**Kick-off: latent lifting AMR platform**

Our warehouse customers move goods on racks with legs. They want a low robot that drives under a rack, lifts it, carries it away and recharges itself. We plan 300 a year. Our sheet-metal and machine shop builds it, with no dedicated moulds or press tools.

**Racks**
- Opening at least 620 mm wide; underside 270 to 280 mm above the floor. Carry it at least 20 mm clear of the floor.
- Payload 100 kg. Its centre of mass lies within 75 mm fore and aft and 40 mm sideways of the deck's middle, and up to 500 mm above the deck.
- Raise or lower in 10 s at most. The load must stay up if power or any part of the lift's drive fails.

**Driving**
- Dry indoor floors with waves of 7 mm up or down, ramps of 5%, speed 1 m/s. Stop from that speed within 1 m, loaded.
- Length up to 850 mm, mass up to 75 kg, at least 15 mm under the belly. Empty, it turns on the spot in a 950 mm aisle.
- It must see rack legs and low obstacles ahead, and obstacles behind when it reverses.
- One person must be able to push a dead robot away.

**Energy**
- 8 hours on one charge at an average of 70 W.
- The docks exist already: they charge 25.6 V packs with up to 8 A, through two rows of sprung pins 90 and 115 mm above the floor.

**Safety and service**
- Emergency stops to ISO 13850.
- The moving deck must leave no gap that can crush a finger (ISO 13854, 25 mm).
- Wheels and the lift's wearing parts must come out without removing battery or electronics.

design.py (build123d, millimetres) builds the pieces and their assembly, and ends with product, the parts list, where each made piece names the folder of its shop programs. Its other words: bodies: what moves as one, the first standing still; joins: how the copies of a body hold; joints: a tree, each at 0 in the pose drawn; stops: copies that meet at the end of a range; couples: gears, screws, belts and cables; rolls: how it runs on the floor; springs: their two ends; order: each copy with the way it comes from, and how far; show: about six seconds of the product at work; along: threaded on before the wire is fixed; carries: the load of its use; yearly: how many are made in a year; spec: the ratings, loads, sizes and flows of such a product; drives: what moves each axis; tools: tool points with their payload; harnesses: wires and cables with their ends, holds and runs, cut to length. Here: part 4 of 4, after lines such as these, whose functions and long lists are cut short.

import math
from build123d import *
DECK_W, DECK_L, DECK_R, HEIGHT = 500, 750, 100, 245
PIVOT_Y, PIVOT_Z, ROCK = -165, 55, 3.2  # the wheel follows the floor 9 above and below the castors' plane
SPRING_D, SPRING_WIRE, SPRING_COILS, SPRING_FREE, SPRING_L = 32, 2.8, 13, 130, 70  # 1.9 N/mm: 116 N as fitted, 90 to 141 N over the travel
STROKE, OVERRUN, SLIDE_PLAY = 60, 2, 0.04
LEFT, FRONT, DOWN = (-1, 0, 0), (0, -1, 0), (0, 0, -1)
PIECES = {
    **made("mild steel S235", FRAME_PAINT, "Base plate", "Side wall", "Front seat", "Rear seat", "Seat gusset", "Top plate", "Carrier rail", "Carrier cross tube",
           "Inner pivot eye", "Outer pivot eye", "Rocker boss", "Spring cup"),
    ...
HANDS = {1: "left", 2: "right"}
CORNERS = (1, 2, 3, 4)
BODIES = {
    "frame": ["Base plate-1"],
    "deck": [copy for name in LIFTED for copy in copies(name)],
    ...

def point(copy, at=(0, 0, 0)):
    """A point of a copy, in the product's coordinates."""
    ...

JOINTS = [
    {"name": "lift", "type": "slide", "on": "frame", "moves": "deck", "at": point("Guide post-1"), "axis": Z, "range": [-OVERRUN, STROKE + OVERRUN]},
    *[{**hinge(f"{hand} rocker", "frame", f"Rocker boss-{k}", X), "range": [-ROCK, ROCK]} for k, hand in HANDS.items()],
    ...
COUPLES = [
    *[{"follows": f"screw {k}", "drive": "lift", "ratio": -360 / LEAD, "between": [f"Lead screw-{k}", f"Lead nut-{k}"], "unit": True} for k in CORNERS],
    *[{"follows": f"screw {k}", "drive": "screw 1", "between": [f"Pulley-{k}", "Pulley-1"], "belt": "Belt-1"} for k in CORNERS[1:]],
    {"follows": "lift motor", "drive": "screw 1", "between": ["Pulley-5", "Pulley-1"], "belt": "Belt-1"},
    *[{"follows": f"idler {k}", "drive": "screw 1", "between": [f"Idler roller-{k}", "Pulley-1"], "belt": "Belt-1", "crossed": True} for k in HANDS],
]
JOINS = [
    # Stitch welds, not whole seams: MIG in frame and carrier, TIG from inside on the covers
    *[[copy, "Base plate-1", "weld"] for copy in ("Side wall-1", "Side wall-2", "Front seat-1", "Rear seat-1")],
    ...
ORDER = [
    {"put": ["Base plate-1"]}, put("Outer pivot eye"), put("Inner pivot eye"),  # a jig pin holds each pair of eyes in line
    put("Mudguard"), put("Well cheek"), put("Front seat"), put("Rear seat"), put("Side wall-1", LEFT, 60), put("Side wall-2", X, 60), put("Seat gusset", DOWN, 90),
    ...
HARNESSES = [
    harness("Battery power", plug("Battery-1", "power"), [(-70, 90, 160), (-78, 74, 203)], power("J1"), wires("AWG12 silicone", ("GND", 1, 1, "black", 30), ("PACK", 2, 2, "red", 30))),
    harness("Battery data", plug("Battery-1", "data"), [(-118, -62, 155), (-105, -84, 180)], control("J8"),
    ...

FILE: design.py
product = {
    "name": "Latent lifting AMR platform",
    "yearly": 300,
    "pieces": PIECES,
    "bodies": BODIES,
    "joins": JOINS,
    "joints": JOINTS,
    "couples": COUPLES,
    "stops": [stop for k, hand in HANDS.items() for stop in (
        {"joint": f"{hand} rocker", "at": ROCK, "between": [f"Spring cup-{k}", f"Bump washer-{k}"]},
        {"joint": f"{hand} rocker", "at": -ROCK, "between": [f"Rocker arm-{k}", f"Buffer-{k}"]})] + [
        {"joint": "lift", "at": -OVERRUN, "between": ["Flange screw-1", "Bearing cap-1"]},
        {"joint": "lift", "at": STROKE + OVERRUN, "between": ["Lift beam-1", "Guide housing-1"]}],
    "springs": [{"copy": f"Wheel spring-{k}", "from": [f"{hand} rocker", point(f"Wheel spring-{k}")], "to": ["frame", point(f"Wheel spring-{k}", (0, 0, SPRING_L))]}
                for k, hand in HANDS.items()],
    "rolls": {"along": FRONT, "wheels": [[f"{hand} wheel", f"Hub tyre-{k}"] for k, hand in HANDS.items()] + [[f"castor {k}", f"Castor wheel-{k}"] for k in CORNERS]},
    "drives": [
        *[{"joint": f"{hand} wheel", "by": [f"Hub stator-{k}", f"Hub rotor-{k}"], "rated": 7, "peak": 15, "speed": 810, "brake": True} for k, hand in HANDS.items()],
        # The gearmotor gives 2.9 N m, at which its driver holds it; the loaded deck takes 1.4 N m, and 2000 N take the belt's rated 2.6
        {"joint": "lift", "by": ["Lift motor-1", "Lift motor shaft-1"], "rated": 2000, "peak": 2200, "speed": 10, "brake": True},
        {"joint": "scanner", "by": ["Lidar base-1", "Lidar head-1"], "rated": 0.005, "peak": 0.01, "speed": 3600},
    ],
    "tools": [{"on": "Deck plate-1", "at": [0, 0, HEIGHT], "payload_kg": 100}],
    "carries": [{"on": ["Deck plate-1"], "newtons": 1000}],
    "harnesses": HARNESSES,
    "order": ORDER,
    "show": [
        {"move": {"roll": 400, "scanner": 720}, "seconds": 1.2},
        {"move": {"lift": STROKE, "scanner": 1800}, "seconds": 2},
        {"move": {"roll": 900, "scanner": 2520}, "seconds": 1.4},
        {"move": {"lift": 0, "scanner": 3600}, "seconds": 2},
    ],
    "spec": {"size": [DECK_L, DECK_W, HEIGHT], "grams": 60000, "volts": 25.6, "watts": 70, "run_hours": 8},
}
